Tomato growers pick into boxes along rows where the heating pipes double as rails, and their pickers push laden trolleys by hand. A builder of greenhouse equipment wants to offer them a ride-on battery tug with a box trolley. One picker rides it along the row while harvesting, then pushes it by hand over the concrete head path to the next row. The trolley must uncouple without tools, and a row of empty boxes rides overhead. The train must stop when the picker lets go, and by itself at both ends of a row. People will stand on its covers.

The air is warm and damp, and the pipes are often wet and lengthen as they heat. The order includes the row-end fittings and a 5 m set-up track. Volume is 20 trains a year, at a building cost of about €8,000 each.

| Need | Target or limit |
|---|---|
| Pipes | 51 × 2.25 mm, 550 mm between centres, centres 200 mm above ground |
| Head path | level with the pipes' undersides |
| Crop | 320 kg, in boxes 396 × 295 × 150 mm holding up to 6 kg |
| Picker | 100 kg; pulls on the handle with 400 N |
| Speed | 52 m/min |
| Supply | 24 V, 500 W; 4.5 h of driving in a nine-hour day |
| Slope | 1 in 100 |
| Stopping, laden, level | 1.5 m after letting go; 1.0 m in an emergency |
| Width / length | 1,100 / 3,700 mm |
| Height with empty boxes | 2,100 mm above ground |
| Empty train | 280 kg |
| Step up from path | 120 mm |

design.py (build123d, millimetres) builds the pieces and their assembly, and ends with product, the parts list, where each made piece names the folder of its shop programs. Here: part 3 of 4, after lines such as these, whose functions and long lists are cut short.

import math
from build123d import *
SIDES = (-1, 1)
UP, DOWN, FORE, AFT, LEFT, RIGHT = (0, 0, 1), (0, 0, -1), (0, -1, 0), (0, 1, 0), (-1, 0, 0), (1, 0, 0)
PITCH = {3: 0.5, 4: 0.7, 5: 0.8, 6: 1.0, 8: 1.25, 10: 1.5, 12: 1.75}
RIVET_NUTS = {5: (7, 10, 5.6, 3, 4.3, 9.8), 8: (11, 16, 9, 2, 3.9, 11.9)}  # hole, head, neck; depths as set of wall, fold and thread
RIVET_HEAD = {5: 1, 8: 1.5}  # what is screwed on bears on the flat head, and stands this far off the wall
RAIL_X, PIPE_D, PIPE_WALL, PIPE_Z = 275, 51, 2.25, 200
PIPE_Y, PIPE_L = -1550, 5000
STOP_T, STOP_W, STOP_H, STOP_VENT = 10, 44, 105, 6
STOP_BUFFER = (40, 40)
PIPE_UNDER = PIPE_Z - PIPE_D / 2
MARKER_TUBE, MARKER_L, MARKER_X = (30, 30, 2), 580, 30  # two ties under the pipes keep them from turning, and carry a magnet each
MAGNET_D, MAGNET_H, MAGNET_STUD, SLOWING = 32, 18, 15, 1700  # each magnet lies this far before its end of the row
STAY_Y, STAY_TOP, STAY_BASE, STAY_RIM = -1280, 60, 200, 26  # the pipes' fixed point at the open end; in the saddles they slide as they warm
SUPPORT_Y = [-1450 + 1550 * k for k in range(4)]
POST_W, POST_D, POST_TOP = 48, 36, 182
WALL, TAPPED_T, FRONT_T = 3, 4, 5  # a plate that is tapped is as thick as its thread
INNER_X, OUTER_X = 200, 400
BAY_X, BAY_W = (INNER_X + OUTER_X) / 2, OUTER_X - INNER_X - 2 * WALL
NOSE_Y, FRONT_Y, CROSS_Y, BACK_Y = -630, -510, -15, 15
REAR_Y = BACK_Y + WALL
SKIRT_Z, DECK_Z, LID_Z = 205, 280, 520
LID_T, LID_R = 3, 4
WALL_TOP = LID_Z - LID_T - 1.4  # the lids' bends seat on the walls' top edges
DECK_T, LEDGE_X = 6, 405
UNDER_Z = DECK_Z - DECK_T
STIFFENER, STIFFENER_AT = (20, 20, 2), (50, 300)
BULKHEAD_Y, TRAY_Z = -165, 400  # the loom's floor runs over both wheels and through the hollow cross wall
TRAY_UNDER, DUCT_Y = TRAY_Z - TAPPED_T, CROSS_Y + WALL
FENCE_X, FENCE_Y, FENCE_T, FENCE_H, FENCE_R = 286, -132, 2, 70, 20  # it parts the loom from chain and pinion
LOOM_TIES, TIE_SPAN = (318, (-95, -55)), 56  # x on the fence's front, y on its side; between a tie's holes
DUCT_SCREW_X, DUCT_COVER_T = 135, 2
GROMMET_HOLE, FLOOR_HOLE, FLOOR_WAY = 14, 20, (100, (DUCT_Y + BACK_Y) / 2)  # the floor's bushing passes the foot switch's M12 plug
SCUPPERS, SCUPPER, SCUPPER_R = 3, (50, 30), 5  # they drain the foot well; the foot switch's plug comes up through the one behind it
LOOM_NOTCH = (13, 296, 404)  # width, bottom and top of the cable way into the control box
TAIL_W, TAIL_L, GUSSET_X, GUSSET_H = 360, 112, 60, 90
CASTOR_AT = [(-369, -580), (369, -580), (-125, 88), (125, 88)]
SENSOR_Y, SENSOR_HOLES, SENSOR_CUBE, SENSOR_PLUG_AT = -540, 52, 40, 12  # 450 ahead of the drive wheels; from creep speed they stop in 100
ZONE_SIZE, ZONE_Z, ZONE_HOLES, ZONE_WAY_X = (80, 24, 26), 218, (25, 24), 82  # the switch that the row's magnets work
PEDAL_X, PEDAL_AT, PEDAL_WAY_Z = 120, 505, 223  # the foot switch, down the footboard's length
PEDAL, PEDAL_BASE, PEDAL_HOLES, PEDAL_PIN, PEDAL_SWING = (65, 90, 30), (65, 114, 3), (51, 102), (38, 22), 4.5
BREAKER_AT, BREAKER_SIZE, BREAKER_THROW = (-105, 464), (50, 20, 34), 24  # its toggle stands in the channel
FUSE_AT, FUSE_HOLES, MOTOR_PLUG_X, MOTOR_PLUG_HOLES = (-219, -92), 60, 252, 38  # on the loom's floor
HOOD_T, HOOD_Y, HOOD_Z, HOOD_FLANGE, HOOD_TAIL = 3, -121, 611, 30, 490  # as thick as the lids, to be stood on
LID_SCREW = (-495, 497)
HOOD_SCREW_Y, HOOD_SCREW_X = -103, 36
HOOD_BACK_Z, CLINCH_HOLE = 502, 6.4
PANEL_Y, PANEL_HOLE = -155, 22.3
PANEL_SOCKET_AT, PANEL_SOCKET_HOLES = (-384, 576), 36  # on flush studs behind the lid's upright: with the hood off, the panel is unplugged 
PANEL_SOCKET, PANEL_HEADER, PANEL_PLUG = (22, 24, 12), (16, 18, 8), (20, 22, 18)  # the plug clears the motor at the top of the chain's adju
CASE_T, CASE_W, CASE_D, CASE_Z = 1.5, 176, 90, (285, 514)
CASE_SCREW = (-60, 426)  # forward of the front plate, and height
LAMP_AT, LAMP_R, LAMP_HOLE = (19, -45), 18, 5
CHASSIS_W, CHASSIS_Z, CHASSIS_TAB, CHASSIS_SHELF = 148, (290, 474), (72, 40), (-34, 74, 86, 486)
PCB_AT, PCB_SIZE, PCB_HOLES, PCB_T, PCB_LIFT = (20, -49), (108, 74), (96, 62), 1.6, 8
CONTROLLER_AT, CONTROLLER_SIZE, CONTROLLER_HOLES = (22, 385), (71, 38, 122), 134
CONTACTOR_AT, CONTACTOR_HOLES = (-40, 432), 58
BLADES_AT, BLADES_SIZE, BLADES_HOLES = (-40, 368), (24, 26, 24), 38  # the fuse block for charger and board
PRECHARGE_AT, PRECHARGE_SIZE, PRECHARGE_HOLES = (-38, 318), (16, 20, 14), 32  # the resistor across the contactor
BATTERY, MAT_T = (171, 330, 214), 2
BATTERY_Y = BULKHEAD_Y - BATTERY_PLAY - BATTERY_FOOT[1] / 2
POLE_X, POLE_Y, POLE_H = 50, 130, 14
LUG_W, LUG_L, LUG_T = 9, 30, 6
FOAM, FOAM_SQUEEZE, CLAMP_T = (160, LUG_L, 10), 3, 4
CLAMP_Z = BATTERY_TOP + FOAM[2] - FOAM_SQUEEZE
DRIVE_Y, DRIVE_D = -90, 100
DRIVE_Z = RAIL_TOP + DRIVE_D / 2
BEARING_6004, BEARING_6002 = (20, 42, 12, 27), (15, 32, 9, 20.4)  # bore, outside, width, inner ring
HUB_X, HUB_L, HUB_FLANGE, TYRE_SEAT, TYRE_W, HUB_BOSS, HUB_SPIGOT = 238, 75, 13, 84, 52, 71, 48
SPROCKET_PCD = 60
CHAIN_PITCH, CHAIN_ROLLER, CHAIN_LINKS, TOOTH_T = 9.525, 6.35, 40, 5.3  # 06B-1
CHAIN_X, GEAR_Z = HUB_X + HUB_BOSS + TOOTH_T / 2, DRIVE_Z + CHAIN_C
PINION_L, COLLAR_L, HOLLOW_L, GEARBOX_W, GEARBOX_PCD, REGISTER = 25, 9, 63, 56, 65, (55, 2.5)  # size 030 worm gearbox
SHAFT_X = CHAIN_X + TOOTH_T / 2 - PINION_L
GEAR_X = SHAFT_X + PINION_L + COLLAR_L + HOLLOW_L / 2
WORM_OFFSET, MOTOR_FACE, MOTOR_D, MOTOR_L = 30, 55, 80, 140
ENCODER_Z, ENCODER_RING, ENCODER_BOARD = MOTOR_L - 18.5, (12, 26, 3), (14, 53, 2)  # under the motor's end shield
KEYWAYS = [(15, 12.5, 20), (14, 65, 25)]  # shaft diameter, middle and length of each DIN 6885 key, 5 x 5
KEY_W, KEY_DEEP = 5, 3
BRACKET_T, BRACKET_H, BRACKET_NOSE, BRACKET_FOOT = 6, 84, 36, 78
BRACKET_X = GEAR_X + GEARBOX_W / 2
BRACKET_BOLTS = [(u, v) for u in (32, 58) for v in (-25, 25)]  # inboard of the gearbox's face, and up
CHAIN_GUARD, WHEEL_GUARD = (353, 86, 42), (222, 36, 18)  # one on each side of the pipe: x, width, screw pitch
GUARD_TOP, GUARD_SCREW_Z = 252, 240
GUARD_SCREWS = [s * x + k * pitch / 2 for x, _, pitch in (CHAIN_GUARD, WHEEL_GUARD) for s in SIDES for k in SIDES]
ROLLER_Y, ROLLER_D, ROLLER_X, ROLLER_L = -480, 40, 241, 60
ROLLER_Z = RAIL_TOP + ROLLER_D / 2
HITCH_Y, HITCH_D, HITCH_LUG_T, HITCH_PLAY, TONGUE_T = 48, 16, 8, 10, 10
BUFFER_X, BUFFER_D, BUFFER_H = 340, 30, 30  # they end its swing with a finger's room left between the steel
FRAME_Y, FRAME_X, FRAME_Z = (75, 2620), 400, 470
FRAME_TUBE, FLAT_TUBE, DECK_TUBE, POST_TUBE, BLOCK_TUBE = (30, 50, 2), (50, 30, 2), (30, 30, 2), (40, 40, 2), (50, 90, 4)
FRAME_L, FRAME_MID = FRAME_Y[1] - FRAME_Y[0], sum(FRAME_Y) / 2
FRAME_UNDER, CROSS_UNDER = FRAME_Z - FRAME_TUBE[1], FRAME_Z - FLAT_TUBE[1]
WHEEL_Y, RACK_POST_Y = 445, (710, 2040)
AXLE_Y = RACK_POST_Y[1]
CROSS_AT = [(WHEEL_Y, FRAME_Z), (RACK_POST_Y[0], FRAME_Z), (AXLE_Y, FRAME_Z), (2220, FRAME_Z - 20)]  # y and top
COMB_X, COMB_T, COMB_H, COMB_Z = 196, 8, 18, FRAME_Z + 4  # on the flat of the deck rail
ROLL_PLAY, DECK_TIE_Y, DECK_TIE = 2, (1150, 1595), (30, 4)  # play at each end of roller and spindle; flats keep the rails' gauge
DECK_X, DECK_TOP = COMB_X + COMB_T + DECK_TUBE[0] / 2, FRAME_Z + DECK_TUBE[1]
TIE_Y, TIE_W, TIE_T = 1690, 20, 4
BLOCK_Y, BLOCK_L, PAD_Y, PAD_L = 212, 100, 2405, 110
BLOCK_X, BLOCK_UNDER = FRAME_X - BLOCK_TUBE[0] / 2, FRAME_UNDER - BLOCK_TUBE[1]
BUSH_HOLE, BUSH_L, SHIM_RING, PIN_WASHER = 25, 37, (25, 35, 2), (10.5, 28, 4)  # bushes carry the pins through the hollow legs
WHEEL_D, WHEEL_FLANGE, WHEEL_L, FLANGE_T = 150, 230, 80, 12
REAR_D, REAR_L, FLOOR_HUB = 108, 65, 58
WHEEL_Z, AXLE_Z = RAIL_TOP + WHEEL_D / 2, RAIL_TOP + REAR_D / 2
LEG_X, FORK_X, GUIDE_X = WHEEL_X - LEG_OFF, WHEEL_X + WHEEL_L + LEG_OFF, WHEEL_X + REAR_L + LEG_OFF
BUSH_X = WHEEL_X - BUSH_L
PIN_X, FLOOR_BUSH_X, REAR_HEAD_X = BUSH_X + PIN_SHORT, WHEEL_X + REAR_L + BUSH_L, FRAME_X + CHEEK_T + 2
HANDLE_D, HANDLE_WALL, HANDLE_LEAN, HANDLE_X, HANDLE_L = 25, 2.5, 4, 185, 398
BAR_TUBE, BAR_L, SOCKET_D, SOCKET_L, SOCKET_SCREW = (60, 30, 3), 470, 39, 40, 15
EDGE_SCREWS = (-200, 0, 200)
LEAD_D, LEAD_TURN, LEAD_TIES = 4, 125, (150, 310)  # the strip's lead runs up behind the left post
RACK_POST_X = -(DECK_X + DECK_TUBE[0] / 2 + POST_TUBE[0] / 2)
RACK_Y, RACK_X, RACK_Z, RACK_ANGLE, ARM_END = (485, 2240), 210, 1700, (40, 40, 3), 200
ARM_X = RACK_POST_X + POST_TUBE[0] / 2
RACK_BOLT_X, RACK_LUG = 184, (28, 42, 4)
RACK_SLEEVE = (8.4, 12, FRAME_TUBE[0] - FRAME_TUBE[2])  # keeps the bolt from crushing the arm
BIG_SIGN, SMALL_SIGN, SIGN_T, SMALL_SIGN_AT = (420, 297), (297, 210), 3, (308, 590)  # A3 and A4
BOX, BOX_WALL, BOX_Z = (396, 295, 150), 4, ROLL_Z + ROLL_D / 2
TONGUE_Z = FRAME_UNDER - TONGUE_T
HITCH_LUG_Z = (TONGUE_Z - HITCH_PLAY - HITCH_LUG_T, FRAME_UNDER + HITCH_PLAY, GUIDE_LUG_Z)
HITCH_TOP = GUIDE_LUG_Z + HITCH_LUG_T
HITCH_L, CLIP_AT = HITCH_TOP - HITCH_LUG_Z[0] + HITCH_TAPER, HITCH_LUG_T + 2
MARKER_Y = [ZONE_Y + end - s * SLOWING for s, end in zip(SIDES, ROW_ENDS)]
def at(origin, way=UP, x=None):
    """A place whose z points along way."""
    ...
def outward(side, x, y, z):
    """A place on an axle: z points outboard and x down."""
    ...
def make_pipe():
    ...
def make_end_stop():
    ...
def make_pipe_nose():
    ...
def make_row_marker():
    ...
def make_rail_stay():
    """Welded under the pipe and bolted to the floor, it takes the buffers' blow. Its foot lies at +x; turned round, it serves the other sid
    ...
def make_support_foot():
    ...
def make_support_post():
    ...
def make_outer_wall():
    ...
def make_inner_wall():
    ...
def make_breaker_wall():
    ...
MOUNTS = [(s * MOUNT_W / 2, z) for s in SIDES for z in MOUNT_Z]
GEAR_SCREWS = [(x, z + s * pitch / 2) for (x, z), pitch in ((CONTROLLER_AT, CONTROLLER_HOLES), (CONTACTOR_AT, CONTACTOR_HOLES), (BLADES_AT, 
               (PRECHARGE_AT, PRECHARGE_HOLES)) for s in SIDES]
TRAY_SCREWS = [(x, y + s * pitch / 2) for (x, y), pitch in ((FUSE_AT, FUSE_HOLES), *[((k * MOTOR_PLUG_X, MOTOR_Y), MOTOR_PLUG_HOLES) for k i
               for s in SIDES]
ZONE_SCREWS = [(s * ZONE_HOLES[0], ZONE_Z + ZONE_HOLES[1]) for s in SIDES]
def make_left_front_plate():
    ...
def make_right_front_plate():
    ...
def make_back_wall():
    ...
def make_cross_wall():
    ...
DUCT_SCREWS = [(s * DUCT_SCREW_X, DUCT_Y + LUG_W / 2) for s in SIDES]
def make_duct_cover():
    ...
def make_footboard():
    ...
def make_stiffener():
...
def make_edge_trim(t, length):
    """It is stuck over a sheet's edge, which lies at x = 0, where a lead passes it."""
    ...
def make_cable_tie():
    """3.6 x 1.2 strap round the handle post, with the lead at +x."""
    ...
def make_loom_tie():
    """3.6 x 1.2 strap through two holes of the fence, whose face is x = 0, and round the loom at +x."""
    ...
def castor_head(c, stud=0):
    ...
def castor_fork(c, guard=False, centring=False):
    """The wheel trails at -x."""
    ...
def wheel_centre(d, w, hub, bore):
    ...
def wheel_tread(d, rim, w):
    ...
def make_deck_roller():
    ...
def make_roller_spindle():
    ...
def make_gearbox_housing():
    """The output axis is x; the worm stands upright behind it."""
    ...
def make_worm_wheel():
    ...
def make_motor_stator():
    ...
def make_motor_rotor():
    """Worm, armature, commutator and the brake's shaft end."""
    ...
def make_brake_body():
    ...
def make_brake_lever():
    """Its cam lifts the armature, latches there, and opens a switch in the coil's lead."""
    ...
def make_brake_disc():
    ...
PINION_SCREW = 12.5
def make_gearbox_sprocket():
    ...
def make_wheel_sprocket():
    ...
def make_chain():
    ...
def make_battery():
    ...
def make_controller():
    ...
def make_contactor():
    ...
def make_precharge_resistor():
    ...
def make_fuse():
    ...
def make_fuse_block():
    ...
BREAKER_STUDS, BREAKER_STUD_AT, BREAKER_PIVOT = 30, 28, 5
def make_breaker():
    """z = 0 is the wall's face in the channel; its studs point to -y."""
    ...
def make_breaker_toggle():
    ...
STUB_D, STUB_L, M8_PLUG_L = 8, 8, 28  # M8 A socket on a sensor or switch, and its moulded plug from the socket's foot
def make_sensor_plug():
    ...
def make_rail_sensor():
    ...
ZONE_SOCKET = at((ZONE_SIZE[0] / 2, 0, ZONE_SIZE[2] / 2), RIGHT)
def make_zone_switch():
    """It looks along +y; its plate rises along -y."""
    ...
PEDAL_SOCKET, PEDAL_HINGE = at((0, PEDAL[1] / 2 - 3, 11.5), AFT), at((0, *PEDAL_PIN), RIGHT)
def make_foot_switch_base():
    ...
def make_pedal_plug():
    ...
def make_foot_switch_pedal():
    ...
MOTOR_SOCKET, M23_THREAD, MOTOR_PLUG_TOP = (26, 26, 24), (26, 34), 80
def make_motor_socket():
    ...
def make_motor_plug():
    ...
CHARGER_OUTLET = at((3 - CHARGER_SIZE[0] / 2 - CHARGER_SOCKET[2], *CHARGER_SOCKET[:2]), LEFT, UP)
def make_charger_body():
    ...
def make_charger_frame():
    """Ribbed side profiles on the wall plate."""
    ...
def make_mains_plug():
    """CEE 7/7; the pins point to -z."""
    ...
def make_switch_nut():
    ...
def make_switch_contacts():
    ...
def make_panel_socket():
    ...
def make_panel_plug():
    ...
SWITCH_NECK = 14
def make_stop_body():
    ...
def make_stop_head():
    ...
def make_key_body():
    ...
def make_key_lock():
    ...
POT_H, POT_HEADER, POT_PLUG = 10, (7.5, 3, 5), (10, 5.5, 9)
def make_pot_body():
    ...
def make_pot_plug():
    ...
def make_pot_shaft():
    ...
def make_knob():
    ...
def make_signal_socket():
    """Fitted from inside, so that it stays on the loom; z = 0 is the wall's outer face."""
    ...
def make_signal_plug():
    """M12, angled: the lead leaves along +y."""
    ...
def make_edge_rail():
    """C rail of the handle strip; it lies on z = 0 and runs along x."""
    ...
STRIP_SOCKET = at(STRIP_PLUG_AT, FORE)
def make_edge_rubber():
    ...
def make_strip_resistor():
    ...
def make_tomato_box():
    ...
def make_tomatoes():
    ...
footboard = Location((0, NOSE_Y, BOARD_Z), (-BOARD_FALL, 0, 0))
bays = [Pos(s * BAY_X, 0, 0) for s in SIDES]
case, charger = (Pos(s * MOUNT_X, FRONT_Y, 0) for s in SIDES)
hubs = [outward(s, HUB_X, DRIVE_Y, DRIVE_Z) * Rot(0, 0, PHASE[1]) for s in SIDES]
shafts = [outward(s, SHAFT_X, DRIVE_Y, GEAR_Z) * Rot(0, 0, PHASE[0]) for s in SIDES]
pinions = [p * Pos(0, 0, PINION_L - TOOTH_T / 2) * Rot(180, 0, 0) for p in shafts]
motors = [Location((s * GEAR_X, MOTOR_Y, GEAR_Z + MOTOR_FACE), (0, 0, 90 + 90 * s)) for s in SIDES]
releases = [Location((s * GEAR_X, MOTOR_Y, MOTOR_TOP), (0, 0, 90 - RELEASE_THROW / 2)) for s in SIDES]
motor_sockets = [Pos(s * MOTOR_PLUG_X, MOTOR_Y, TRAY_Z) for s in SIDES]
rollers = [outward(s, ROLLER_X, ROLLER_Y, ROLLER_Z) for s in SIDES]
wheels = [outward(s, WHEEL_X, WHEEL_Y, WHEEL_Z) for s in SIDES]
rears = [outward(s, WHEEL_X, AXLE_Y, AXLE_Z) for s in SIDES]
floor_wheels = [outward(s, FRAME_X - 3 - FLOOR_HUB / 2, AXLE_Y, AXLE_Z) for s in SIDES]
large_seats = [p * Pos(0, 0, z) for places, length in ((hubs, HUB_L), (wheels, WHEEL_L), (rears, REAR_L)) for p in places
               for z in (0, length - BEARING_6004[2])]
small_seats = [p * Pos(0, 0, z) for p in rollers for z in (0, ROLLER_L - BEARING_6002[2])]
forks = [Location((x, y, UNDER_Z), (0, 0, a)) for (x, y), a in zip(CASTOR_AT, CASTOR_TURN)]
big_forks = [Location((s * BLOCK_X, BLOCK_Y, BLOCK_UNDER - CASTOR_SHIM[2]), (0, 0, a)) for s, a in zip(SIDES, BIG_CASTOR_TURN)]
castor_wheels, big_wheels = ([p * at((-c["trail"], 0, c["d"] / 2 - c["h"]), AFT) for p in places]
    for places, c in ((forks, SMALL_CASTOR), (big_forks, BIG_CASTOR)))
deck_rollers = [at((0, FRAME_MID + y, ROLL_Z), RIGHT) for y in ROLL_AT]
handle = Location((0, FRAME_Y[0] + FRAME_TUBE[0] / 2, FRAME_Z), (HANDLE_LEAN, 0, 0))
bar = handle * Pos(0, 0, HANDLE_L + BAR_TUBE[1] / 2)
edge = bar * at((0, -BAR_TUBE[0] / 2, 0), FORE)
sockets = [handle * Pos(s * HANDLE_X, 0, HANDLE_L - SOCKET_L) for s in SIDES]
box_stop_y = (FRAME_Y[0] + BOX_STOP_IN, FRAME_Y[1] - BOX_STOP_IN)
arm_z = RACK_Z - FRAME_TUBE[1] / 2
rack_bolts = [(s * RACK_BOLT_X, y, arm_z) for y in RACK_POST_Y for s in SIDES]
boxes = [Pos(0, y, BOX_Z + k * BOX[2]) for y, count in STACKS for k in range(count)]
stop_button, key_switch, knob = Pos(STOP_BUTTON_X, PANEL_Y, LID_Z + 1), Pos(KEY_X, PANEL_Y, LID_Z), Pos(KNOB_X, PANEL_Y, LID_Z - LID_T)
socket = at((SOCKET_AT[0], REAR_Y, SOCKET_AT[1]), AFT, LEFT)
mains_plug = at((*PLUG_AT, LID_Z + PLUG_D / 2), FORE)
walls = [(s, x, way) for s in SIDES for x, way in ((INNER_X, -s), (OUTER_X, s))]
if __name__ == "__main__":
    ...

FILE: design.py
    axle_washers, roller_washers = ([at((s * (CUP_X if x == INNER_X else x), y, z), (way, 0, 0)) for s, x, way in walls]
        for y, z in ((DRIVE_Y, DRIVE_Z), (ROLLER_Y, ROLLER_Z)))
    bracket_washers = [at((s * (BRACKET_X - u), REAR_Y, GEAR_Z + v), AFT) for s in SIDES for u, v in BRACKET_BOLTS]
    cover_nuts = [*[at((s * x, *LID_SCREW), (way, 0, 0)) for s, x, way in walls], *[at((s * BAY_X, REAR_Y, HOOD_BACK_Z), AFT) for s in SIDES]]
    buffer_nuts = [at((s * BUFFER_X, FRAME_Y[0], FRAME_Z - FRAME_TUBE[1] / 2), FORE) for s in SIDES]
    stop_buffers = [at((s * RAIL_X, PIPE_Y + PIPE_L, AXLE_Z), FORE) for s in SIDES]
    marker_nuts = [Pos(s * MARKER_X, y, PIPE_UNDER) for s, y in zip(SIDES, MARKER_Y)]
    stays = [Location((s * RAIL_X, STAY_Y, 0), (0, 0, 90 + 90 * s)) for s in SIDES]
    panel_socket = at((PANEL_SOCKET_AT[0], HOOD_Y + LID_T, PANEL_SOCKET_AT[1]), AFT)
    panel_studs = [panel_socket * Pos(0, s * PANEL_SOCKET_HOLES / 2, 0) for s in SIDES]
    sensor = at((-RAIL_X, SENSOR_Y, UNDER_Z), DOWN, AFT)
    zone_switch, zone_nuts = at((0, REAR_Y + RIVET_HEAD[5], ZONE_Z), AFT), [at((x, REAR_Y, z), AFT) for x, z in ZONE_SCREWS]
    pedal = footboard * Pos(PEDAL_X, PEDAL_AT, 0)
    pedal_screws = [pedal * Pos(u * PEDAL_HOLES[0] / 2, v * PEDAL_HOLES[1] / 2, 0) for u in SIDES for v in SIDES]
    sensor_plugs = [sensor * at((SENSOR_PLUG_AT, 0, 0), DOWN), zone_switch * ZONE_SOCKET]
    breaker = at((INNER_X, *BREAKER_AT), LEFT, AFT)
    toggle = breaker * Location((0, 0, BREAKER_PIVOT), (0, -BREAKER_THROW / 2, 0))
    fence_z = TRAY_Z + FENCE_H / 2
    loom_ties = [at((-LOOM_TIES[0], FENCE_Y - FENCE_T, fence_z), RIGHT, FORE), *[at((FENCE_T - FENCE_X, y, fence_z), AFT) for y in LOOM_TIES[1]]]
    lead_post = handle * Location((-HANDLE_X, 0, 0), (0, 0, LEAD_TURN))
    pin_washers = [at((s * BUSH_X, y, z), (-s, 0, 0)) for y, z in ((WHEEL_Y, WHEEL_Z), (AXLE_Y, AXLE_Z)) for s in SIDES]
    lug_at = [(s * BAY_X + k * (BAY_W - LUG_W) / 2, BATTERY_Y) for s in SIDES for k in SIDES]

    # pieces with several copies
    pipe, end_stop, support_foot, support_post = make_pipe(), make_end_stop(), make_support_foot(), make_support_post()
    pipe_nose, row_marker, row_magnet, stop_plate, stop_rubber = make_pipe_nose(), make_row_marker(), make_row_magnet(), make_buffer_plate(STOP_BUFFER[0]), make_buffer_rubber(*STOP_BUFFER)
    rail_stay, clinch_stud = make_rail_stay(), make_clinch_stud()
    encoder_magnet, encoder_board = make_ring(*ENCODER_RING), make_ring(*ENCODER_BOARD)
    outer_wall, deck, bulkhead, stiffener, gusset, loom_fence = make_outer_wall(), make_deck(), make_bulkhead(), make_stiffener(), make_gusset(), make_loom_fence()
    brake_lever, motor_socket, motor_plug, sensor_plug, signal_plug = make_brake_lever(), make_motor_socket(), make_motor_plug(), make_sensor_plug(), make_signal_plug()
    leg_bush, deck_tie, castor_shim, circlip, loom_tie, pole_shield = make_leg_bush(), make_deck_tie(), make_castor_shim(), make_circlip(), make_loom_tie(), make_pole_shield()
    hitch_lug, battery_lug, battery_bar, battery_mat, battery, hood = make_hitch_lug(), make_battery_lug(), make_battery_bar(), make_battery_mat(), make_battery(), make_hood()
    drive_hub, drive_tyre, drive_axle, drive_spacer, output_shaft = make_drive_hub(), make_drive_tyre(), make_drive_axle(), make_drive_spacer(), make_output_shaft()
    front_roller, roller_axle, roller_spacer, motor_bracket, chain_guard = make_front_roller(), make_roller_axle(), make_roller_spacer(), make_motor_bracket(), make_chain_guard()
    gearbox, worm_wheel, stator, rotor, brake_body, brake_disc = make_gearbox_housing(), make_worm_wheel(), make_motor_stator(), make_motor_rotor(), make_brake_body(), make_brake_disc()
    gearbox_sprocket, wheel_sprocket, chain = make_gearbox_sprocket(), make_wheel_sprocket(), make_chain()
    sprocket_key, gearbox_key = (make_key(length) for _, _, length in KEYWAYS)
    side_rail, end_tube, cross_tube, deck_rail, box_stop, roller_comb = make_side_rail(), make_end_tube(), make_cross_tube(), make_deck_rail(), make_box_stop(), make_roller_comb()
    front_leg, rear_leg, guide_leg, wheel_cheek, castor_block, rear_pad = make_front_leg(), make_rear_leg(), make_guide_leg(), make_wheel_cheek(), make_castor_block(), make_rear_pad()
    rack_post, rack_arm, rack_rail, rack_end, rack_lug = make_rack_post(), make_rack_arm(), make_rack_rail(), make_rack_end(), make_rack_lug()
    handle_post, bar_socket, flanged_wheel, rear_roller = make_handle_post(), make_bar_socket(), make_flanged_wheel(), make_rear_roller()
    wheel_spacer, front_pin, rear_pin, deck_roller, spindle = make_wheel_spacer(), make_front_pin(), make_rear_pin(), make_deck_roller(), make_roller_spindle()
    battery_kerb, drive_sleeve, roller_sleeve, front_sleeve, rear_sleeve = make_battery_kerb(), make_drive_sleeve(), make_roller_sleeve(), make_front_sleeve(), make_rear_sleeve()
    floor_wheel_bush, rack_sleeve, apron, wheel_guard = make_floor_wheel_bush(), make_ring(*RACK_SLEEVE), make_apron(), make_wheel_guard()
    castor_plate, small_fork, castor_stem, big_fork = castor_head(SMALL_CASTOR), castor_fork(SMALL_CASTOR), castor_head(BIG_CASTOR,
        25), castor_fork(BIG_CASTOR, guard=True, centring=True)
    small_centre, big_centre, floor_centre = wheel_centre(55, 25, 31.6, 8.1), wheel_centre(100, 37, 43.6, 10.1), wheel_centre(158, 50, FLOOR_HUB - 0.4, 25)
    small_tread, big_tread, floor_tread = wheel_tread(75, 55, 25), wheel_tread(125, 100, 37), wheel_tread(200, 158, 50)
    large_inner, large_outer, small_inner, small_outer = (ring(size) for size in (BEARING_6004, BEARING_6002) for ring in (make_inner_ring, make_outer_ring))
    m4_button, pedal_screw, m5_button, m5_long, cover_screw, m8_button, m8_long, castor_screw, gearbox_screw = (make_screw("button", *size)
        for size in ((4, 8), (4, 12), (5, 8), (5, 10), (5, 14), (8, 16), (8, 25), (6, 8), (6, 16)))
    m4_cap, sprocket_screw, battery_screw, board_screw = (make_screw("cap", *size) for size in ((4, 8), (5, 12), (4, 10), (3, 14)))
    tie_screw, edge_screw, set_screw, socket_screw = make_screw("pan", 4.8, 13), make_screw("pan", 3.5, 9.5), make_set_screw(6), make_set_screw(8)
    m10_bolt, m10_long, bracket_bolt, rack_bolt, pedal_nut = make_bolt(10, 20), make_bolt(10, 25), make_bolt(6, 12), make_bolt(8, 45), make_nut(4, 7, 3.2, 1.8)

    rack_nut, castor_nut, clinch_nut, cover_nut, buffer_nut = make_nut(8, 13, 6.8, 2.4), make_nut(12, 18, 10.8, 3.6), make_clinch_nut(), make_rivet_nut(5), make_rivet_nut(8)
    wheel_hub, battery_pad, buffer_plate, buffer_rubber, cable_tie = make_wheel_hub(), make_battery_pad(), make_buffer_plate(BUFFER_D), make_buffer_rubber(BUFFER_D, BUFFER_H), make_cable_tie()
    m6_washer, m8_washer, m10_washer, shim_ring, pin_washer, shaft_washer, board_spacer = (make_ring(*size)
        for size in ((6.4, 12, 1.6), (8.4, 16, 1.6), (10.5, 20, 2), SHIM_RING, PIN_WASHER, (5.3, 20, 1.2), (3.2, 6, PCB_LIFT)))
    deck_plug, post_plug, arm_plug, bar_plug, block_plug = (make_tube_plug(size) for size in (DECK_TUBE, POST_TUBE, FRAME_TUBE, BAR_TUBE, BLOCK_TUBE))
    switch_nut, switch_contacts, tomato_box, tomatoes = make_switch_nut(), make_switch_contacts(), make_tomato_box(), make_tomatoes()

    assembly = Compound(children=[
        *[at((s * RAIL_X, PIPE_Y, PIPE_Z), AFT) * pipe for s in SIDES],  # Pipe
        *[at((s * RAIL_X, PIPE_Y + PIPE_L + STOP_T, PIPE_Z), FORE) * end_stop for s in SIDES],  # End stop
        *[p * stop_plate for p in stop_buffers],  # Stop buffer plate
        *[p * stop_rubber for p in stop_buffers],  # Stop buffer rubber
        *[at((s * RAIL_X, PIPE_Y, PIPE_Z), FORE) * pipe_nose for s in SIDES],  # Pipe nose
        *[at((0, y, PIPE_UNDER - MARKER_TUBE[1] / 2), (s, 0, 0), (0, s, 0)) * row_marker for s, y in zip(SIDES, MARKER_Y)],  # Row marker
        *[p * buffer_nut for p in marker_nuts],  # Marker nut
        *[p * Pos(0, 0, RIVET_HEAD[8]) * row_magnet for p in marker_nuts],  # Row magnet
        *[p * rail_stay for p in stays],  # Rail stay
        *[Pos(0, y, 0) * support_foot for y in SUPPORT_Y],  # Support foot
        *[Pos(s * RAIL_X, y - POST_D / 2, 0) * support_post for y in SUPPORT_Y for s in SIDES],  # Support post

        *[Pos(s * (OUTER_X - WALL / 2), 0, 0) * outer_wall for s in SIDES],  # Outer wall
        Pos(-INNER_X - WALL / 2, 0, 0) * make_inner_wall(),  # Inner wall-1
        Pos(INNER_X + WALL / 2, 0, 0) * make_breaker_wall(),  # Breaker wall-1
        Pos(-BAY_X, FRONT_Y, 0) * make_left_front_plate(),  # Left front plate-1
        Pos(BAY_X, FRONT_Y, 0) * make_right_front_plate(),  # Right front plate-1
        Pos(0, BACK_Y, 0) * make_back_wall(),  # Back wall-1
        Pos(0, CROSS_Y, 0) * make_cross_wall(),  # Cross wall-1
        footboard * make_footboard(),  # Footboard-1
        *[footboard * at((0, y, -WALL - STIFFENER[1] / 2), RIGHT) * stiffener for y in STIFFENER_AT],  # Stiffener
        *[Location((0, 0, DECK_Z - DECK_T / 2), (0, 90 - 90 * s, 0)) * deck for s in SIDES],  # Deck
        *[p * Pos(0, BULKHEAD_Y, DECK_Z) * bulkhead for p in bays],  # Bulkhead
        Pos(0, 0, TRAY_UNDER) * make_loom_floor(),  # Loom floor-1
        *[Location((0, 0, fence_z), (0, 90 - 90 * s, 0)) * loom_fence for s in SIDES],  # Loom fence
        *[p * loom_tie for p in loom_ties],  # Loom tie
        *[Location((x, y, WALL_TOP), (0, 0, 90)) * battery_lug for x, y in DUCT_SCREWS],  # Duct lug
        Pos(0, 0, WALL_TOP) * make_duct_cover(),  # Duct cover-1
        *[Pos(x, y, WALL_TOP + DUCT_COVER_T) * m4_button for x, y in DUCT_SCREWS],  # Duct screw
        *[p * Pos(0, 0, DECK_Z) * battery_kerb for p in bays],  # Battery kerb
        *[Location((0, BULKHEAD_Y + WALL / 2, 0), (0, 0, 90 - 90 * s)) * apron for s in SIDES],  # Apron
        Pos(0, 0, UNDER_Z) * make_tail_plate(),  # Tail plate-1
        *[Pos(s * GUSSET_X, REAR_Y, DECK_Z) * gusset for s in SIDES],  # Gusset
        *[Location((0, HITCH_Y, z), (0, 0, 180)) * hitch_lug for z in HITCH_LUG_Z],  # Hitch lug
        *[Pos(x, y, CLAMP_Z) * battery_lug for x, y in lug_at],  # Battery lug
        at((PEDAL_X, CROSS_Y + WALL / 2, SKIRT_Z + SCUPPER[1]), RIGHT, UP) * make_edge_trim(WALL, SCUPPER[0] - 2 * SCUPPER_R),  # Scupper trim-1
        at((ZONE_WAY_X, BACK_Y + WALL / 2, ZONE_Z), AFT) * make_grommet(GROMMET_HOLE, WALL),  # Grommet-1
        Pos(*FLOOR_WAY, TRAY_Z - TAPPED_T / 2) * make_grommet(FLOOR_HOLE, TAPPED_T),  # Floor grommet-1
        Pos(INNER_X + WALL, FRONT_Y, LID_Z - LID_T) * make_lead_grommet(),  # Lead grommet-1
        Pos(WALL + LOOM_NOTCH[0] - OUTER_X, FRONT_Y + (FRONT_T - TAPPED_T) / 2, sum(LOOM_NOTCH[1:]) / 2)
        * make_edge_trim(FRONT_T + TAPPED_T, LOOM_NOTCH[2] - LOOM_NOTCH[1] - 6),  # Edge trim-1
        *[p * cover_nut for p in cover_nuts],  # Cover nut

        *[p * drive_hub for p in hubs],  # Drive hub
        *[p * drive_tyre for p in hubs],  # Drive tyre
        *[p * Pos(0, 0, HUB_BOSS + TOOTH_T / 2) * wheel_sprocket for p in hubs],  # Wheel sprocket
        *[p * Rot(0, 0, a) * Pos(SPROCKET_PCD / 2, 0, HUB_BOSS + TOOTH_T) * sprocket_screw for p in hubs for a in range(0, 360, 90)],  # Sprocket screw
        *[outward(s, AXLE_X, DRIVE_Y, DRIVE_Z) * drive_axle for s in SIDES],  # Drive axle
        *[outward(s, CUP_X, DRIVE_Y, DRIVE_Z) * drive_spacer for s in SIDES],  # Drive spacer
        *[p * Pos(0, 0, BEARING_6004[2]) * drive_sleeve for p in hubs],  # Drive sleeve
        *[p * large_inner for p in large_seats],  # Wheel bearing inner ring
        *[p * large_outer for p in large_seats],  # Wheel bearing outer ring
        *[p * m10_washer for p in axle_washers],  # Axle washer
        *[p * Pos(0, 0, 2) * m10_bolt for p in axle_washers[1::2]],  # Axle bolt
        *[p * Pos(0, 0, 2) * m10_long for p in axle_washers[::2]],  # Spacer bolt
        *[p * front_roller for p in rollers],  # Front roller
        *[outward(s, AXLE_X, ROLLER_Y, ROLLER_Z) * roller_axle for s in SIDES],  # Roller axle
        *[outward(s, CUP_X, ROLLER_Y, ROLLER_Z) * roller_spacer for s in SIDES],  # Roller spacer
        *[p * Pos(0, 0, BEARING_6002[2]) * roller_sleeve for p in rollers],  # Roller sleeve
        *[p * small_inner for p in small_seats],  # Roller bearing inner ring
        *[p * small_outer for p in small_seats],  # Roller bearing outer ring
        *[p * m8_washer for p in roller_washers],  # Roller washer
        *[p * Pos(0, 0, 1.6) * m8_button for p in roller_washers[1::2]],  # Roller screw
        *[p * Pos(0, 0, 1.6) * m8_long for p in roller_washers[::2]],  # Spacer screw

        *[Pos(s * GEAR_X, DRIVE_Y, GEAR_Z) * gearbox for s in SIDES],  # Gearbox housing
        *[p * Pos(0, 0, GEAR_X - SHAFT_X) * worm_wheel for p in shafts],  # Worm wheel
        *[p * stator for p in motors],  # Motor stator
        *[p * rotor for p in motors],  # Motor rotor
        *[p * Pos(0, 0, ENCODER_Z) * encoder_magnet for p in motors],  # Encoder magnet
        *[p * Pos(0, 0, ENCODER_Z + ENCODER_RING[2] + 1.5) * encoder_board for p in motors],  # Encoder board
        *[p * Pos(0, 0, MOTOR_L) * brake_body for p in motors],  # Brake body
        *[p * Pos(0, 0, MOTOR_L) * brake_disc for p in motors],  # Brake disc
        *[p * brake_lever for p in releases],  # Brake lever
        *[p * motor_socket for p in motor_sockets],  # Motor socket
        *[p * motor_plug for p in motor_sockets],  # Motor plug
        *[p * output_shaft for p in shafts],  # Output shaft
        *[p * Pos(KEYWAYS[0][0] / 2 - KEY_DEEP, 0, KEYWAYS[0][1]) * sprocket_key for p in shafts],  # Sprocket key
        *[p * Pos(KEYWAYS[1][0] / 2 - KEY_DEEP, 0, KEYWAYS[1][1]) * gearbox_key for p in shafts],  # Gearbox key
        *[p * gearbox_sprocket for p in pinions],  # Gearbox sprocket
        *[p * at((KEYWAYS[0][0] / 2 - KEY_DEEP + KEY_W + 6, 0, PINION_SCREW), RIGHT) * set_screw for p in pinions],  # Sprocket set screw
        *[p * Pos(0, 0, SHAFT_L + 0.5) * shaft_washer for p in shafts],  # Shaft washer
        *[p * Pos(0, 0, SHAFT_L + 1.7) * m5_long for p in shafts],  # Shaft screw
        *[outward(s, CHAIN_X, DRIVE_Y, GEAR_Z) * chain for s in SIDES],  # Chain
        *[Location((s * BRACKET_X, DRIVE_Y, GEAR_Z), (0, 90 - 90 * s, 0)) * motor_bracket for s in SIDES],  # Motor bracket
        *[outward(s, BRACKET_X + BRACKET_T, DRIVE_Y + y, GEAR_Z + z) * gearbox_screw for s in SIDES for y, z in GEARBOX_SCREWS],  # Gearbox screw
        *[p * m6_washer for p in bracket_washers],  # Bracket washer
        *[p * Pos(0, 0, 1.6) * bracket_bolt for p in bracket_washers],  # Bracket bolt
        *[Pos(s * CHAIN_GUARD[0], 0, 0) * chain_guard for s in SIDES],  # Chain guard
        *[Pos(s * WHEEL_GUARD[0], 0, 0) * wheel_guard for s in SIDES],  # Wheel guard
        *[at((x, REAR_Y, GUARD_SCREW_Z), AFT) * m4_button for x in GUARD_SCREWS],  # Guard screw

        *[Pos(x, y, UNDER_Z) * castor_plate for x, y in CASTOR_AT],  # Tug castor plate
        *[p * small_fork for p in forks],  # Tug castor fork
        *[p * small_centre for p in castor_wheels],  # Tug castor wheel
        *[p * small_tread for p in castor_wheels],  # Tug castor tread
        *[at((x, y, UNDER_Z - SMALL_CASTOR["plate"]), DOWN) * castor_screw for place in CASTOR_AT for x, y in castor_screws(*place)],  # Castor screw

        *[p * Pos(0, BATTERY_Y, DECK_Z) * battery_mat for p in bays],  # Battery mat
        *[p * Pos(0, BATTERY_Y, DECK_Z + MAT_T) * battery for p in bays],  # Battery
        *[p * Pos(0, BATTERY_Y, CLAMP_Z) * battery_bar for p in bays],  # Battery bar
        *[p * Pos(0, BATTERY_Y, CLAMP_Z) * battery_pad for p in bays],  # Battery pad
        *[Pos(x, y, CLAMP_Z + CLAMP_T) * battery_screw for x, y in lug_at],  # Battery screw
        breaker * make_breaker(),  # Breaker-1
        toggle * make_breaker_toggle(),  # Breaker toggle-1
        breaker * make_nut(12, 16, 3),  # Breaker nut-1
        Pos(*FUSE_AT, TRAY_Z) * make_fuse(),  # Fuse-1
        *[Pos(x, y, TRAY_Z + 4) * m4_cap for x, y in TRAY_SCREWS],  # Shelf screw
        sensor * make_rail_sensor(),  # Rail sensor-1
        *[sensor * Pos(0, k * SENSOR_HOLES / 2, 4) * m4_cap for k in SIDES],  # Sensor screw
        zone_switch * make_zone_switch(),  # Zone switch-1
        *[p * cover_nut for p in zone_nuts],  # Zone switch nut
        *[p * Pos(0, 0, RIVET_HEAD[5] + 2) * cover_screw for p in zone_nuts],  # Zone switch screw
        pedal * make_foot_switch_base(),  # Foot switch base-1
        pedal * make_foot_switch_pedal(),  # Foot switch pedal-1
        *[p * Pos(0, 0, PEDAL_BASE[2]) * pedal_screw for p in pedal_screws],  # Foot switch screw
        *[p * at((0, 0, -WALL), DOWN) * pedal_nut for p in pedal_screws],  # Foot switch nut
        *[p * sensor_plug for p in sensor_plugs],  # Sensor plug
        pedal * PEDAL_SOCKET * make_pedal_plug(),  # Pedal plug-1
        case * make_control_chassis(),  # Control chassis-1
        *[case * at((x, -TAPPED_T, z), FORE) * m5_long for x, z in MOUNTS],  # Chassis screw
        case * at((CONTROLLER_AT[0], -TAPPED_T, CONTROLLER_AT[1]), FORE) * make_controller(),  # Motor controller-1
        case * at((CONTACTOR_AT[0], -TAPPED_T, CONTACTOR_AT[1]), FORE) * make_contactor(),  # Contactor-1
        case * at((BLADES_AT[0], -TAPPED_T, BLADES_AT[1]), FORE) * make_fuse_block(),  # Fuse block-1
        case * at((PRECHARGE_AT[0], -TAPPED_T, PRECHARGE_AT[1]), FORE) * make_precharge_resistor(),  # Precharge resistor-1
        *[case * at((x, -TAPPED_T - 4, z), FORE) * m4_cap for x, z in GEAR_SCREWS],  # Controller screw
        *[case * Pos(x, y, CHASSIS_SHELF[3]) * board_spacer for x, y in PCB_SCREWS],  # Board spacer
        case * Pos(*PCB_AT, PCB_Z) * make_control_board(),  # Control board-1
        *[case * Pos(x, y, PCB_Z + PCB_T) * board_screw for x, y in PCB_SCREWS],  # Board screw
        case * at((0, 0, sum(CASE_Z) / 2), FORE) * make_cover_gasket(),  # Cover gasket-1
        case * make_control_cover(),  # Control cover-1
        *[case * at((s * CASE_W / 2, *CASE_SCREW), (s, 0, 0)) * m4_button for s in SIDES],  # Cover screw
        case * Pos(*LAMP_AT, CASE_Z[1] - CASE_T) * make_lamp_window(),  # Lamp window-1
        charger * make_charger_frame(),  # Charger frame-1
        charger * make_charger_body(),  # Charger body-1
        *[charger * at((x, -2, z), FORE) * m5_button for x, z in MOUNTS],  # Charger screw
        charger * CHARGER_OUTLET * signal_plug,  # Charger plug-1
        mains_plug * make_mains_plug(),  # Mains plug-1
        socket * make_signal_socket(),  # Signal socket-1
        socket * make_nut(16, 19, 3),  # Signal socket nut-1
        socket * signal_plug,  # Signal plug-1

        bays[0] * make_left_lid(),  # Left lid-1
        bays[1] * make_right_lid(),  # Right lid-1
        *[p * Pos(0, BATTERY_Y + POLE_Y, LID_Z - LID_T) * pole_shield for p in bays],  # Pole shield
        *[p * hood for p in bays],  # Hood
        *[p * at((k * HOOD_SCREW_X, HOOD_SCREW_Y, HOOD_Z - HOOD_T - LID_T), DOWN) * clinch_nut for p in bays for k in SIDES],  # Clinch nut
        *[p * Pos(k * HOOD_SCREW_X, HOOD_SCREW_Y, HOOD_Z) * m5_long for p in bays for k in SIDES],  # Hood top screw
        *[p * Pos(0, 0, RIVET_HEAD[5] + HOOD_T) * cover_screw for p in cover_nuts[4:]],  # Hood back screw
        *[p * Pos(0, 0, RIVET_HEAD[5] + LID_T) * cover_screw for p in cover_nuts[:4]],  # Lid screw
        stop_button * Pos(0, 0, -1) * make_ring(PANEL_HOLE, 60, 1),  # Stop legend-1
        stop_button * make_stop_body(),  # Stop button body-1
        stop_button * make_stop_head(),  # Stop button head-1
        stop_button * Pos(0, 0, -1 - LID_T) * switch_nut,  # Stop button nut-1
        stop_button * Pos(0, 0, -SWITCH_NECK) * switch_contacts,  # Stop button contacts-1
        key_switch * make_key_body(),  # Key switch body-1
        key_switch * make_key_lock(),  # Key switch lock-1
        key_switch * Pos(0, 0, -LID_T) * switch_nut,  # Key switch nut-1
        key_switch * Pos(0, 0, -SWITCH_NECK) * switch_contacts,  # Key switch contacts-1
        knob * make_pot_body(),  # Potentiometer body-1
        knob * make_pot_shaft(),  # Potentiometer shaft-1
        knob * Pos(0, 0, LID_T) * make_nut(7, 10, 2.5),  # Potentiometer nut-1
        knob * Pos(0, 0, -POT_H) * make_pot_plug(),  # Potentiometer plug-1
        knob * make_knob(),  # Speed knob-1
        *[p * Pos(0, 0, -LID_T) * clinch_stud for p in panel_studs],  # Panel stud
        panel_socket * make_panel_socket(),  # Panel socket-1
        *[p * Pos(0, 0, 4) * pedal_nut for p in panel_studs],  # Panel socket nut
        panel_socket * Pos(0, 0, PANEL_SOCKET[2]) * make_panel_plug(),  # Panel plug-1
        at((SMALL_SIGN_AT[0], HOOD_Y, SMALL_SIGN_AT[1]), FORE) * make_tug_sign(),  # Tug sign-1
        Pos(0, HITCH_Y, HITCH_TOP) * make_hitch_pin(),  # Hitch pin-1
        Pos(0, HITCH_Y, HITCH_TOP - CLIP_AT) * make_r_clip(),  # R-clip-1

        *[at((s * (FRAME_X - FRAME_TUBE[0] / 2), FRAME_MID, FRAME_Z - FRAME_TUBE[1] / 2), (0, s, 0), (s, 0, 0)) * side_rail for s in SIDES],  # Side rail
        *[at((0, y - s * FRAME_TUBE[0] / 2, FRAME_Z - FRAME_TUBE[1] / 2), RIGHT, (0, s, 0)) * end_tube for s, y in zip(SIDES, FRAME_Y)],  # End tube
        *[at((0, y, z - FLAT_TUBE[1] / 2), RIGHT) * cross_tube for y, z in CROSS_AT],  # Cross tube
        *[at((s * DECK_X, FRAME_MID, FRAME_Z + DECK_TUBE[1] / 2), AFT) * deck_rail for s in SIDES],  # Deck rail
        *[Pos(s * (COMB_X + COMB_T / 2), FRAME_MID, COMB_Z) * roller_comb for s in SIDES],  # Roller comb
        *[Pos(0, y, FRAME_Z) * deck_tie for y in DECK_TIE_Y],  # Deck tie
        *[at((0, y, DECK_TOP + DECK_TUBE[1] / 2), RIGHT) * box_stop for y in box_stop_y],  # Box stop
        *[Pos(s * x, WHEEL_Y, CROSS_UNDER - LEG_L["front"] / 2) * front_leg for s in SIDES for x in (LEG_X, FORK_X)],  # Front leg
        *[Pos(s * LEG_X, AXLE_Y, CROSS_UNDER - LEG_L["rear"] / 2) * rear_leg for s in SIDES],  # Rear leg
        *[Pos(s * GUIDE_X, AXLE_Y, CROSS_UNDER - LEG_L["guide"] / 2) * guide_leg for s in SIDES],  # Guide leg
        *[p * Pos(0, 0, -BUSH_L) * leg_bush for p in (*wheels, *rears)],  # Leg bush
        *[at((s * FRAME_X, AXLE_Y, AXLE_Z), (s, 0, 0), (0, s, 0)) * wheel_cheek for s in SIDES],  # Wheel cheek
        *[at((s * BLOCK_X, BLOCK_Y, FRAME_UNDER - BLOCK_TUBE[1] / 2), AFT) * castor_block for s in SIDES],  # Castor block
        *[at((s * (FRAME_X - FLAT_TUBE[0] / 2), PAD_Y, FRAME_UNDER - FLAT_TUBE[1] / 2), AFT) * rear_pad for s in SIDES],  # Rear pad
        Pos(0, HITCH_Y, TONGUE_Z) * make_tongue(),  # Tongue-1
        *[p * buffer_nut for p in buffer_nuts],  # Buffer nut
        *[p * Pos(0, 0, RIVET_HEAD[8]) * buffer_plate for p in buffer_nuts],  # Buffer plate
        *[p * Pos(0, 0, RIVET_HEAD[8]) * buffer_rubber for p in buffer_nuts],  # Buffer rubber
        Pos(0, TIE_Y, FRAME_UNDER - TIE_T) * make_tie_bar(),  # Tie bar-1
        *[at((s * (FRAME_X - FRAME_TUBE[0] / 2), TIE_Y, FRAME_UNDER - TIE_T), DOWN) * tie_screw for s in SIDES],  # Tie screw
        *[handle * Pos(s * HANDLE_X, 0, 0) * handle_post for s in SIDES],  # Handle post
        Location((0, FRAME_Y[1] - 15, DECK_TOP + HANDLE_D / 2 * math.sin(math.radians(HANDLE_LEAN))), (-HANDLE_LEAN, 0, 0)) * make_rear_handle(),  # Rear handle-1
        bar * at((0, 0, 0), RIGHT) * make_control_bar(),  # Control bar-1
        *[p * bar_socket for p in sockets],  # Bar socket
        *[p * at((0, HANDLE_D / 2 + 8, SOCKET_SCREW), AFT) * socket_screw for p in sockets],  # Socket set screw
        *[bar * at((s * BAR_L / 2, 0, 0), (s, 0, 0)) * bar_plug for s in SIDES],  # Bar plug
        edge * make_edge_rail(),  # Strip rail-1
        edge * make_edge_rubber(),  # Strip rubber-1
        edge * STRIP_SOCKET * make_strip_resistor(),  # Strip resistor-1
        *[edge * Pos(x, 0, 2) * edge_screw for x in EDGE_SCREWS],  # Strip screw
        *[lead_post * Pos(0, 0, z) * cable_tie for z in LEAD_TIES],  # Cable tie
        *[Pos(RACK_POST_X, y, (FRAME_Z + RACK_Z) / 2) * rack_post for y in RACK_POST_Y],  # Rack post
        *[at(((ARM_X + ARM_END) / 2, y, arm_z), RIGHT) * rack_arm for y in RACK_POST_Y],  # Rack arm
        *[at((s * RACK_X, sum(RACK_Y) / 2, RACK_Z), (0, s, 0), (-s, 0, 0)) * rack_rail for s in SIDES],  # Rack rail

        *[at((0, y, RACK_Z), (-s, 0, 0), (0, -s, 0)) * rack_end for s, y in zip(SIDES, RACK_Y)],  # Rack end
        *[at((x, y + FRAME_TUBE[0] / 2, z), AFT, LEFT) * rack_lug for x, y, z in rack_bolts],  # Rack lug
        *[at((x, y + FRAME_TUBE[0] / 2, z), FORE) * rack_sleeve for x, y, z in rack_bolts],  # Rack sleeve
        *[at((x, y - FRAME_TUBE[0] / 2, z), FORE) * rack_bolt for x, y, z in rack_bolts],  # Rack bolt
        *[at((x, y + FRAME_TUBE[0] / 2 + RACK_LUG[2], z), AFT) * rack_nut for x, y, z in rack_bolts],  # Rack nut
        at((0, RACK_Y[0], RACK_Z + RACK_ANGLE[1] - 4 - BIG_SIGN[1]), FORE) * make_rack_sign(),  # Rack sign-1
        *[at((s * DECK_X, y, FRAME_Z + DECK_TUBE[1] / 2), (0, k, 0)) * deck_plug for k, y in zip(SIDES, FRAME_Y) for s in SIDES],  # Deck rail plug
        *[at((s * (DECK_X + DECK_TUBE[0] / 2), y, DECK_TOP + DECK_TUBE[1] / 2), (s, 0, 0)) * deck_plug for s in SIDES for y in box_stop_y],  # Box stop plug
        *[Pos(RACK_POST_X, y, RACK_Z) * post_plug for y in RACK_POST_Y],  # Post plug
        *[at((ARM_END, y, arm_z), RIGHT) * arm_plug for y in RACK_POST_Y],  # Arm plug
        *[at((s * BLOCK_X, BLOCK_Y + k * BLOCK_L / 2, FRAME_UNDER - BLOCK_TUBE[1] / 2), (0, k, 0)) * block_plug for k in SIDES for s in SIDES],  # Block plug
        *[at((s * (FRAME_X - FLAT_TUBE[0] / 2), PAD_Y + k * PAD_L / 2, FRAME_UNDER - FLAT_TUBE[1] / 2), (0, k, 0), UP) * arm_plug for k in SIDES for s in SIDES],  # Pad plug

        *[p * flanged_wheel for p in wheels],  # Flanged wheel
        *[p * wheel_hub for p in wheels],  # Wheel hub
        *[p * Pos(0, 0, CIRCLIP_Z) * circlip for p in wheels],  # Wheel circlip
        *[p * rear_roller for p in rears],  # Rear roller
        *[p * Pos(0, 0, length) * wheel_spacer for places, length in ((wheels, WHEEL_L), (rears, REAR_L)) for p in places],  # Wheel spacer
        *[p * Pos(0, 0, BEARING_6004[2]) * front_sleeve for p in wheels],  # Front sleeve
        *[p * Pos(0, 0, BEARING_6004[2]) * rear_sleeve for p in rears],  # Rear sleeve
        *[outward(s, PIN_X, WHEEL_Y, WHEEL_Z) * front_pin for s in SIDES],  # Front pin
        *[outward(s, PIN_X, AXLE_Y, AXLE_Z) * rear_pin for s in SIDES],  # Rear pin
        *[p * pin_washer for p in pin_washers],  # Pin washer
        *[p * Pos(0, 0, PIN_WASHER[2]) * m10_bolt for p in pin_washers],  # Pin bolt
        *[p * floor_centre for p in floor_wheels],  # Floor wheel centre
        *[p * floor_tread for p in floor_wheels],  # Floor wheel tread
        *[outward(s, FLOOR_BUSH_X, AXLE_Y, AXLE_Z) * floor_wheel_bush for s in SIDES],  # Floor wheel bush
        *[p * Pos(0, 0, z) * shim_ring for p in floor_wheels for z in (-FLOOR_HUB / 2 - SHIM_RING[2], FLOOR_HUB / 2)],  # Floor wheel washer
        *[Pos(p.position) * castor_shim for p in big_forks],  # Castor shim
        *[p * castor_stem for p in big_forks],  # Trolley castor stem
        *[p * big_fork for p in big_forks],  # Trolley castor fork
        *[p * big_centre for p in big_wheels],  # Trolley castor wheel
        *[p * big_tread for p in big_wheels],  # Trolley castor tread
        *[Pos(s * BLOCK_X, BLOCK_Y, BLOCK_UNDER + BLOCK_TUBE[2]) * castor_nut for s in SIDES],  # Castor nut
        *[p * deck_roller for p in deck_rollers],  # Deck roller
        *[p * spindle for p in deck_rollers],  # Roller spindle
        *[p * tomato_box for p in boxes],  # Tomato box
        *[p * Pos(0, 0, BOX_WALL) * tomatoes for p in boxes],  # Tomatoes
    ])

    # ------------------------------------------------------------ what the pieces are
    def made(material, finish, *names):
        return {name: {"folder": name.lower().replace(" ", "_"), "material": material, "finish": finish} for name in names}

    def standard(size, *names):
        return {name: {"bought": size, "finish": "steel" if size.startswith("BEARING") else "zinc steel"} for name in names}

    def unit(sold_as, material, finish, grams, **more):
        return {"bought": sold_as, "material": material, "finish": finish, "grams": grams, **more}

    def thread(male, d, start, end, pitch=None):
        return {"male": male, "d": d, "pitch": pitch or PITCH[d], "from": start, "to": end}

    def stub(place, d=STUB_D, start=0, end=STUB_L):
        """The fine thread of a socket that stands on place."""
        return thread(True, d, *[tuple((place * Pos(0, 0, z)).position) for z in (end, start)], 1)

    STEEL, RED, GREEN = "mild steel S235", "#c8202a paint", "#1f9d5a plastic"
    GEARMOTOR = "worm gearbox 030, 10:1, with 24 V 180 W 3000 rpm DC motor, Hall encoder and spring-applied brake 0.5 N m with latching hand release"
    TUG_CASTOR, TROLLEY_CASTOR = "apparatus swivel castor 75 x 25, polyurethane tread, plate 60 x 60, height 95, 75 kg", "self-centring swivel castor with return spring, stem M12, 125 x 37 rubber with foot guard, 150 kg"
    FLOOR_WHEEL, DECK_ROLLER = "transport wheel 200 x 50, grey rubber on a nylon centre, plain bore 25, 205 kg", "conveyor roller 30 x 388, PVC, spindle 8 x 404, 12 kg"
    STOP_BUTTON, KEY_SWITCH = "mushroom emergency stop switch for a 22 mm hole, 2 NC contacts, 24 V 6 A", "key selector switch for a 22 mm hole, forward-off-back, 2 NO contacts, 24 V"
    POT, CHARGER, STRIP = "rotary potentiometer 16 mm, 10k linear, M7", "battery charger 230 V to 24 V 12 A, earthed case, fused output, with an inhibit contact that opens on mains", "pressure-sensitive edge 32 x 480, 8k2, in its aluminium rail"
    M12_SOCKET, BUFFER = "circular connector M12 A, 4 pins, panel, rear mount", "rubber stop 30 x 30 with one stud M8 x 20"
    END_BUFFER, BREAKER = "rubber stop 40 x 40 with one stud M8 x 20", "circuit breaker and isolator switch 50 A 48 V DC, sealed toggle, for a 12 mm hole"
    FOOT_SWITCH = "foot switch, momentary, 10 A 250 V, 65 x 114, IP65, with M12 socket"
    pieces = {
        **made(STEEL, "#f2f1ea paint", "End stop", "Pipe nose", "Row marker", "Rail stay"),
        **made(STEEL, "zinc steel", "Support foot", "Support post", "Motor bracket", "Chain guard", "Wheel guard", "Battery bar", "Control chassis",
            "Castor shim"),
        **made(STEEL, "#66666a paint", "Outer wall", "Inner wall", "Breaker wall", "Left front plate", "Right front plate", "Back wall", "Cross wall", "Footboard",
            "Stiffener", "Deck", "Bulkhead", "Loom floor", "Loom fence", "Tail plate", "Gusset", "Hitch lug", "Battery lug", "Battery kerb",
            "Apron"),
        "Duct lug": {"folder": "battery_lug", "material": STEEL, "finish": "#66666a paint"},
        **made("aluminium 5052-H32", "aluminium", "Left lid", "Right lid", "Hood", "Duct cover"),
        **made("steel DC01", "#e2e4e2 paint", "Control cover"),
        **made("steel C45", "zinc steel", "Drive hub", "Drive axle", "Front roller", "Rear roller", "Roller axle", "Hitch pin", "Front pin", "Rear pin"),
        **made("steel C45", "blackened steel", "Output shaft"),
        **made("free-cutting steel 11SMnPb30", "zinc steel", "Drive spacer", "Roller spacer", "Wheel spacer", "Drive sleeve", "Roller sleeve", "Front sleeve",
            "Rear sleeve", "Floor wheel bush", "Wheel hub"),
        **made("TPU", "#b8642c plastic", "Drive tyre"),
        **made("rubber EPDM", "black rubber", "Battery mat", "Pole shield"),
        **made("foam", "black foam", "Battery pad", "Cover gasket"),
        **made("PC", "clear", "Lamp window"),
        **made("ABS", "white plastic", "Tug sign", "Rack sign"),
        **made("FR4", "green", "Control board"),
        **made(STEEL, RED, "Side rail", "End tube", "Cross tube", "Deck rail", "Roller comb", "Box stop", "Front leg", "Rear leg", "Guide leg", "Wheel cheek",
            "Deck tie", "Leg bush", "Castor block", "Rear pad", "Tongue", "Handle post", "Rear handle", "Rack post", "Rack arm", "Rack rail", "Rack end", "Rack lug"),
        **made(STEEL, "black paint", "Tie bar"),
        **made("aluminium 6063-T6", "aluminium", "Control bar"),
        **made("aluminium 6061-T6", "aluminium", "Bar socket"),
        **made("PA6", GREEN, "Flanged wheel"),
        **standard("BEARING 6004", "Wheel bearing inner ring", "Wheel bearing outer ring"),
        **standard("BEARING 6002", "Roller bearing inner ring", "Roller bearing outer ring"),
        **standard("ISO7380 M4x8", "Guard screw", "Cover screw", "Duct screw"),
        **standard("ISO7380 M5x8", "Charger screw"),
        **standard("ISO7380 M5x10", "Chassis screw", "Shaft screw", "Hood top screw"),
        **standard("ISO7380 M5x14", "Hood back screw", "Lid screw", "Zone switch screw"),
        **standard("ISO4762 M4x8", "Shelf screw", "Sensor screw", "Controller screw"),
        **standard("ISO4017 M10x20", "Axle bolt", "Pin bolt"),
        **standard("ISO7089 M10", "Axle washer"),
        **standard("ISO10511 M4", "Foot switch nut", "Panel socket nut"),
        **{name: {"bought": size, "finish": "zinc steel"} for name, size in (
            ("Sprocket screw", "ISO4762 M5x12"), ("Sprocket set screw", "ISO4026 M5x6"), ("Socket set screw", "ISO4026 M5x8"),
            ("Roller screw", "ISO7380 M8x16"), ("Roller washer", "ISO7089 M8"), ("Gearbox screw", "ISO7380 M6x16"), ("Bracket bolt", "ISO4017 M6x12"),
            ("Bracket washer", "ISO7089 M6"), ("Castor screw", "ISO7380 M6x8"), ("Battery screw", "ISO4762 M4x10"), ("Board screw", "ISO4762 M3x14"),
            ("Clinch nut", "CLINCH M5"), ("Tie screw", "TAPPING 4.8x13"), ("Strip screw", "TAPPING 3.5x9.5"), ("Rack bolt", "ISO4017 M8x45"),
            ("Rack nut", "ISO7040 M8"), ("Castor nut", "ISO7040 M12"), ("Spacer bolt", "ISO4017 M10x25"), ("Spacer screw", "ISO7380 M8x25"),
            ("Foot switch screw", "ISO7380 M4x12"), ("Panel stud", "STUD M4x15"))},
        **{name: unit(f"blind rivet nut M{d}, flat head, sheet 0.5-3, steel", "steel", "zinc steel", grams, set=True,
                      threads=[thread(False, d, *[(0, 0, -z) for z in RIVET_NUTS[d][4:]])])
           for name, d, grams in (("Cover nut", 5, 2), ("Zone switch nut", 5, 2), ("Buffer nut", 8, 7), ("Marker nut", 8, 7))},
        "Buffer plate": unit(BUFFER, "steel", "zinc steel", 18, threads=[thread(True, 8, (0, 0, -BUFFER_STUD), (0, 0, 0))]),
        "Buffer rubber": unit(BUFFER, "rubber", "black rubber", 22),
        "Stop buffer plate": unit(END_BUFFER, "steel", "zinc steel", 27, threads=[thread(True, 8, (0, 0, -BUFFER_STUD), (0, 0, 0))]),
        "Stop buffer rubber": unit(END_BUFFER, "rubber", "black rubber", 55),
        "Row magnet": unit("ferrite pot magnet 32 x 18 with stud M8 x 15", "steel", "zinc steel", 95, threads=[thread(True, 8, (0, 0, -MAGNET_STUD), (0, 0, 0))]),
        "Wheel circlip": unit("shaft circlip DIN 471 52 x 2, groove 49 x 2.15", "spring steel", "blackened spring steel", 11, flexible=True),
        "Floor wheel washer": unit("supporting ring 25 x 35 x 2, steel, DIN 988", "steel", "zinc steel", 7),
        "Loom tie": unit("cable tie 3.6 x 200, nylon, 180 N", "pa66", "black nylon", 1, flexible=True),
        "Cable tie": unit("cable tie 3.6 x 140, nylon, 180 N", "pa66", "black nylon", 0.7, flexible=True),
        "Edge trim": unit("adhesive-lined edge protection profile for an edge of 9 mm, PVC, 102 long", "PVC", "black plastic", 3, flexible=True),
        "Scupper trim": unit("adhesive-lined edge protection profile for an edge of 3 mm, PVC, 40 long", "PVC", "black plastic", 0.7, flexible=True),
        "Lead grommet": unit("slit grommet for an open 12 x 14 notch, bore 7, 5 mm panel", "rubber EPDM", "black rubber", 1.5),
        "Pipe": unit("greenhouse heating pipe 51 x 2.25, 5 m length, primed white", STEEL, "#f2f1ea paint", 13520),
        "Pin washer": unit("hardened clamping washer DIN 6340 M10, 28 x 4", "steel C45", "zinc steel", 16),
        "Shaft washer": unit("penny washer M5, 20 x 1.2", "steel", "zinc steel", 3),
        "Board spacer": unit("round spacer M3 x 8, bore 3.2, outside 6, nylon", "pa6", "white nylon", 0.2),
        "Rack sleeve": unit("round spacer M8 x 28, bore 8.4, outside 12, zinc-plated steel", "steel", "zinc steel", 13),
        "Sprocket key": unit("parallel key DIN6885 A 5 x 5 x 20", "steel C45", "steel", 4),
        "Gearbox key": unit("parallel key DIN6885 A 5 x 5 x 25", "steel C45", "steel", 5),
        "R-clip": unit("R-clip 3.2 mm, for 12 to 16 mm pin, DIN11024", "spring steel", "zinc steel", 9, flexible=True),
        **{name: unit(f"snap bushing for a {d} mm hole, bore {d - 3}, {t} mm panel", "pa6", "black plastic", grams)
           for name, d, t, grams in (("Grommet", GROMMET_HOLE, WALL, 0.7), ("Floor grommet", FLOOR_HOLE, TAPPED_T, 1))},
        "Deck rail plug": unit("tube end plug 30 x 30", "polyethylene", "#c8202a plastic", 5),
        "Box stop plug": unit("tube end plug 30 x 30", "polyethylene", "#c8202a plastic", 5),
        "Post plug": unit("tube end plug 40 x 40", "polyethylene", "black plastic", 8),
        "Arm plug": unit("tube end plug 50 x 30", "polyethylene", "black plastic", 8),
        "Pad plug": unit("tube end plug 50 x 30", "polyethylene", "#c8202a plastic", 8),
        "Bar plug": unit("tube end plug 60 x 30", "polyethylene", "light grey plastic", 9),
        "Block plug": unit("tube end plug 90 x 50", "polyethylene", "#c8202a plastic", 29),
        "Gearbox housing": unit(GEARMOTOR, "aluminium", "#5878a8 paint", 750,
            threads=[thread(False, 6, (s * GEARBOX_W / 2, y, z), (s * (GEARBOX_W / 2 - 11), y, z)) for s in SIDES for y, z in GEARBOX_SCREWS]),
        "Worm wheel": unit(GEARMOTOR, "bronze", "bronze", 300),
        "Motor stator": unit(GEARMOTOR, "steel", "black paint", 1900),
        "Motor rotor": unit(GEARMOTOR, "steel", "steel", 1200),
        "Encoder magnet": unit(GEARMOTOR, "ferrite", "black", 6),
        "Encoder board": unit(GEARMOTOR, "FR4", "green", 8),
        "Brake body": unit(GEARMOTOR, "steel", "zinc steel", 177),
        "Brake disc": unit(GEARMOTOR, "steel", "blackened steel", 13),
        "Brake lever": unit(GEARMOTOR, "steel", "zinc steel", 80),
        "Motor socket": unit("keyed power socket M23, 4 pins 30 A and 4 signal pins, angled, on its flange", "zinc alloy", "nickel", 75, threads=[stub(Location(), 23, *M23_THREAD)]),
        "Motor plug": unit("keyed power plug M23, 4 pins 30 A and 4 signal pins, straight", "zinc alloy", "nickel", 95,
            threads=[thread(False, 23, *[(0, 0, z) for z in M23_THREAD], 1)]),
        "Gearbox sprocket": unit("sprocket 06B-1, 15 teeth, bore 15, keyway 5", "steel C45", "steel", 165,
            threads=[thread(False, 5, (17, 0, PINION_SCREW), (9.8, 0, PINION_SCREW))]),
        "Wheel sprocket": unit("plate sprocket 06B-1, 27 teeth, bored 48 with four holes", "steel C45", "steel", 125),
        "Chain": unit("roller chain 06B-1, simplex, 40 pitches", "steel", "grey steel", 156),
        "Tug castor plate": unit(TUG_CASTOR, "steel", "zinc steel", 95),
        "Tug castor fork": unit(TUG_CASTOR, "steel", "zinc steel", 194),
        "Tug castor wheel": unit(TUG_CASTOR, "pa6", "#4a403c plastic", 35),
        "Tug castor tread": unit(TUG_CASTOR, "polyurethane", "#7a4438 plastic", 52),
        "Trolley castor stem": unit(TROLLEY_CASTOR, "steel", "zinc steel", 200, threads=[thread(True, 12, (0, 0, 25), (0, 0, 0))]),
        "Trolley castor fork": unit(TROLLEY_CASTOR, "steel", "zinc steel", 480),
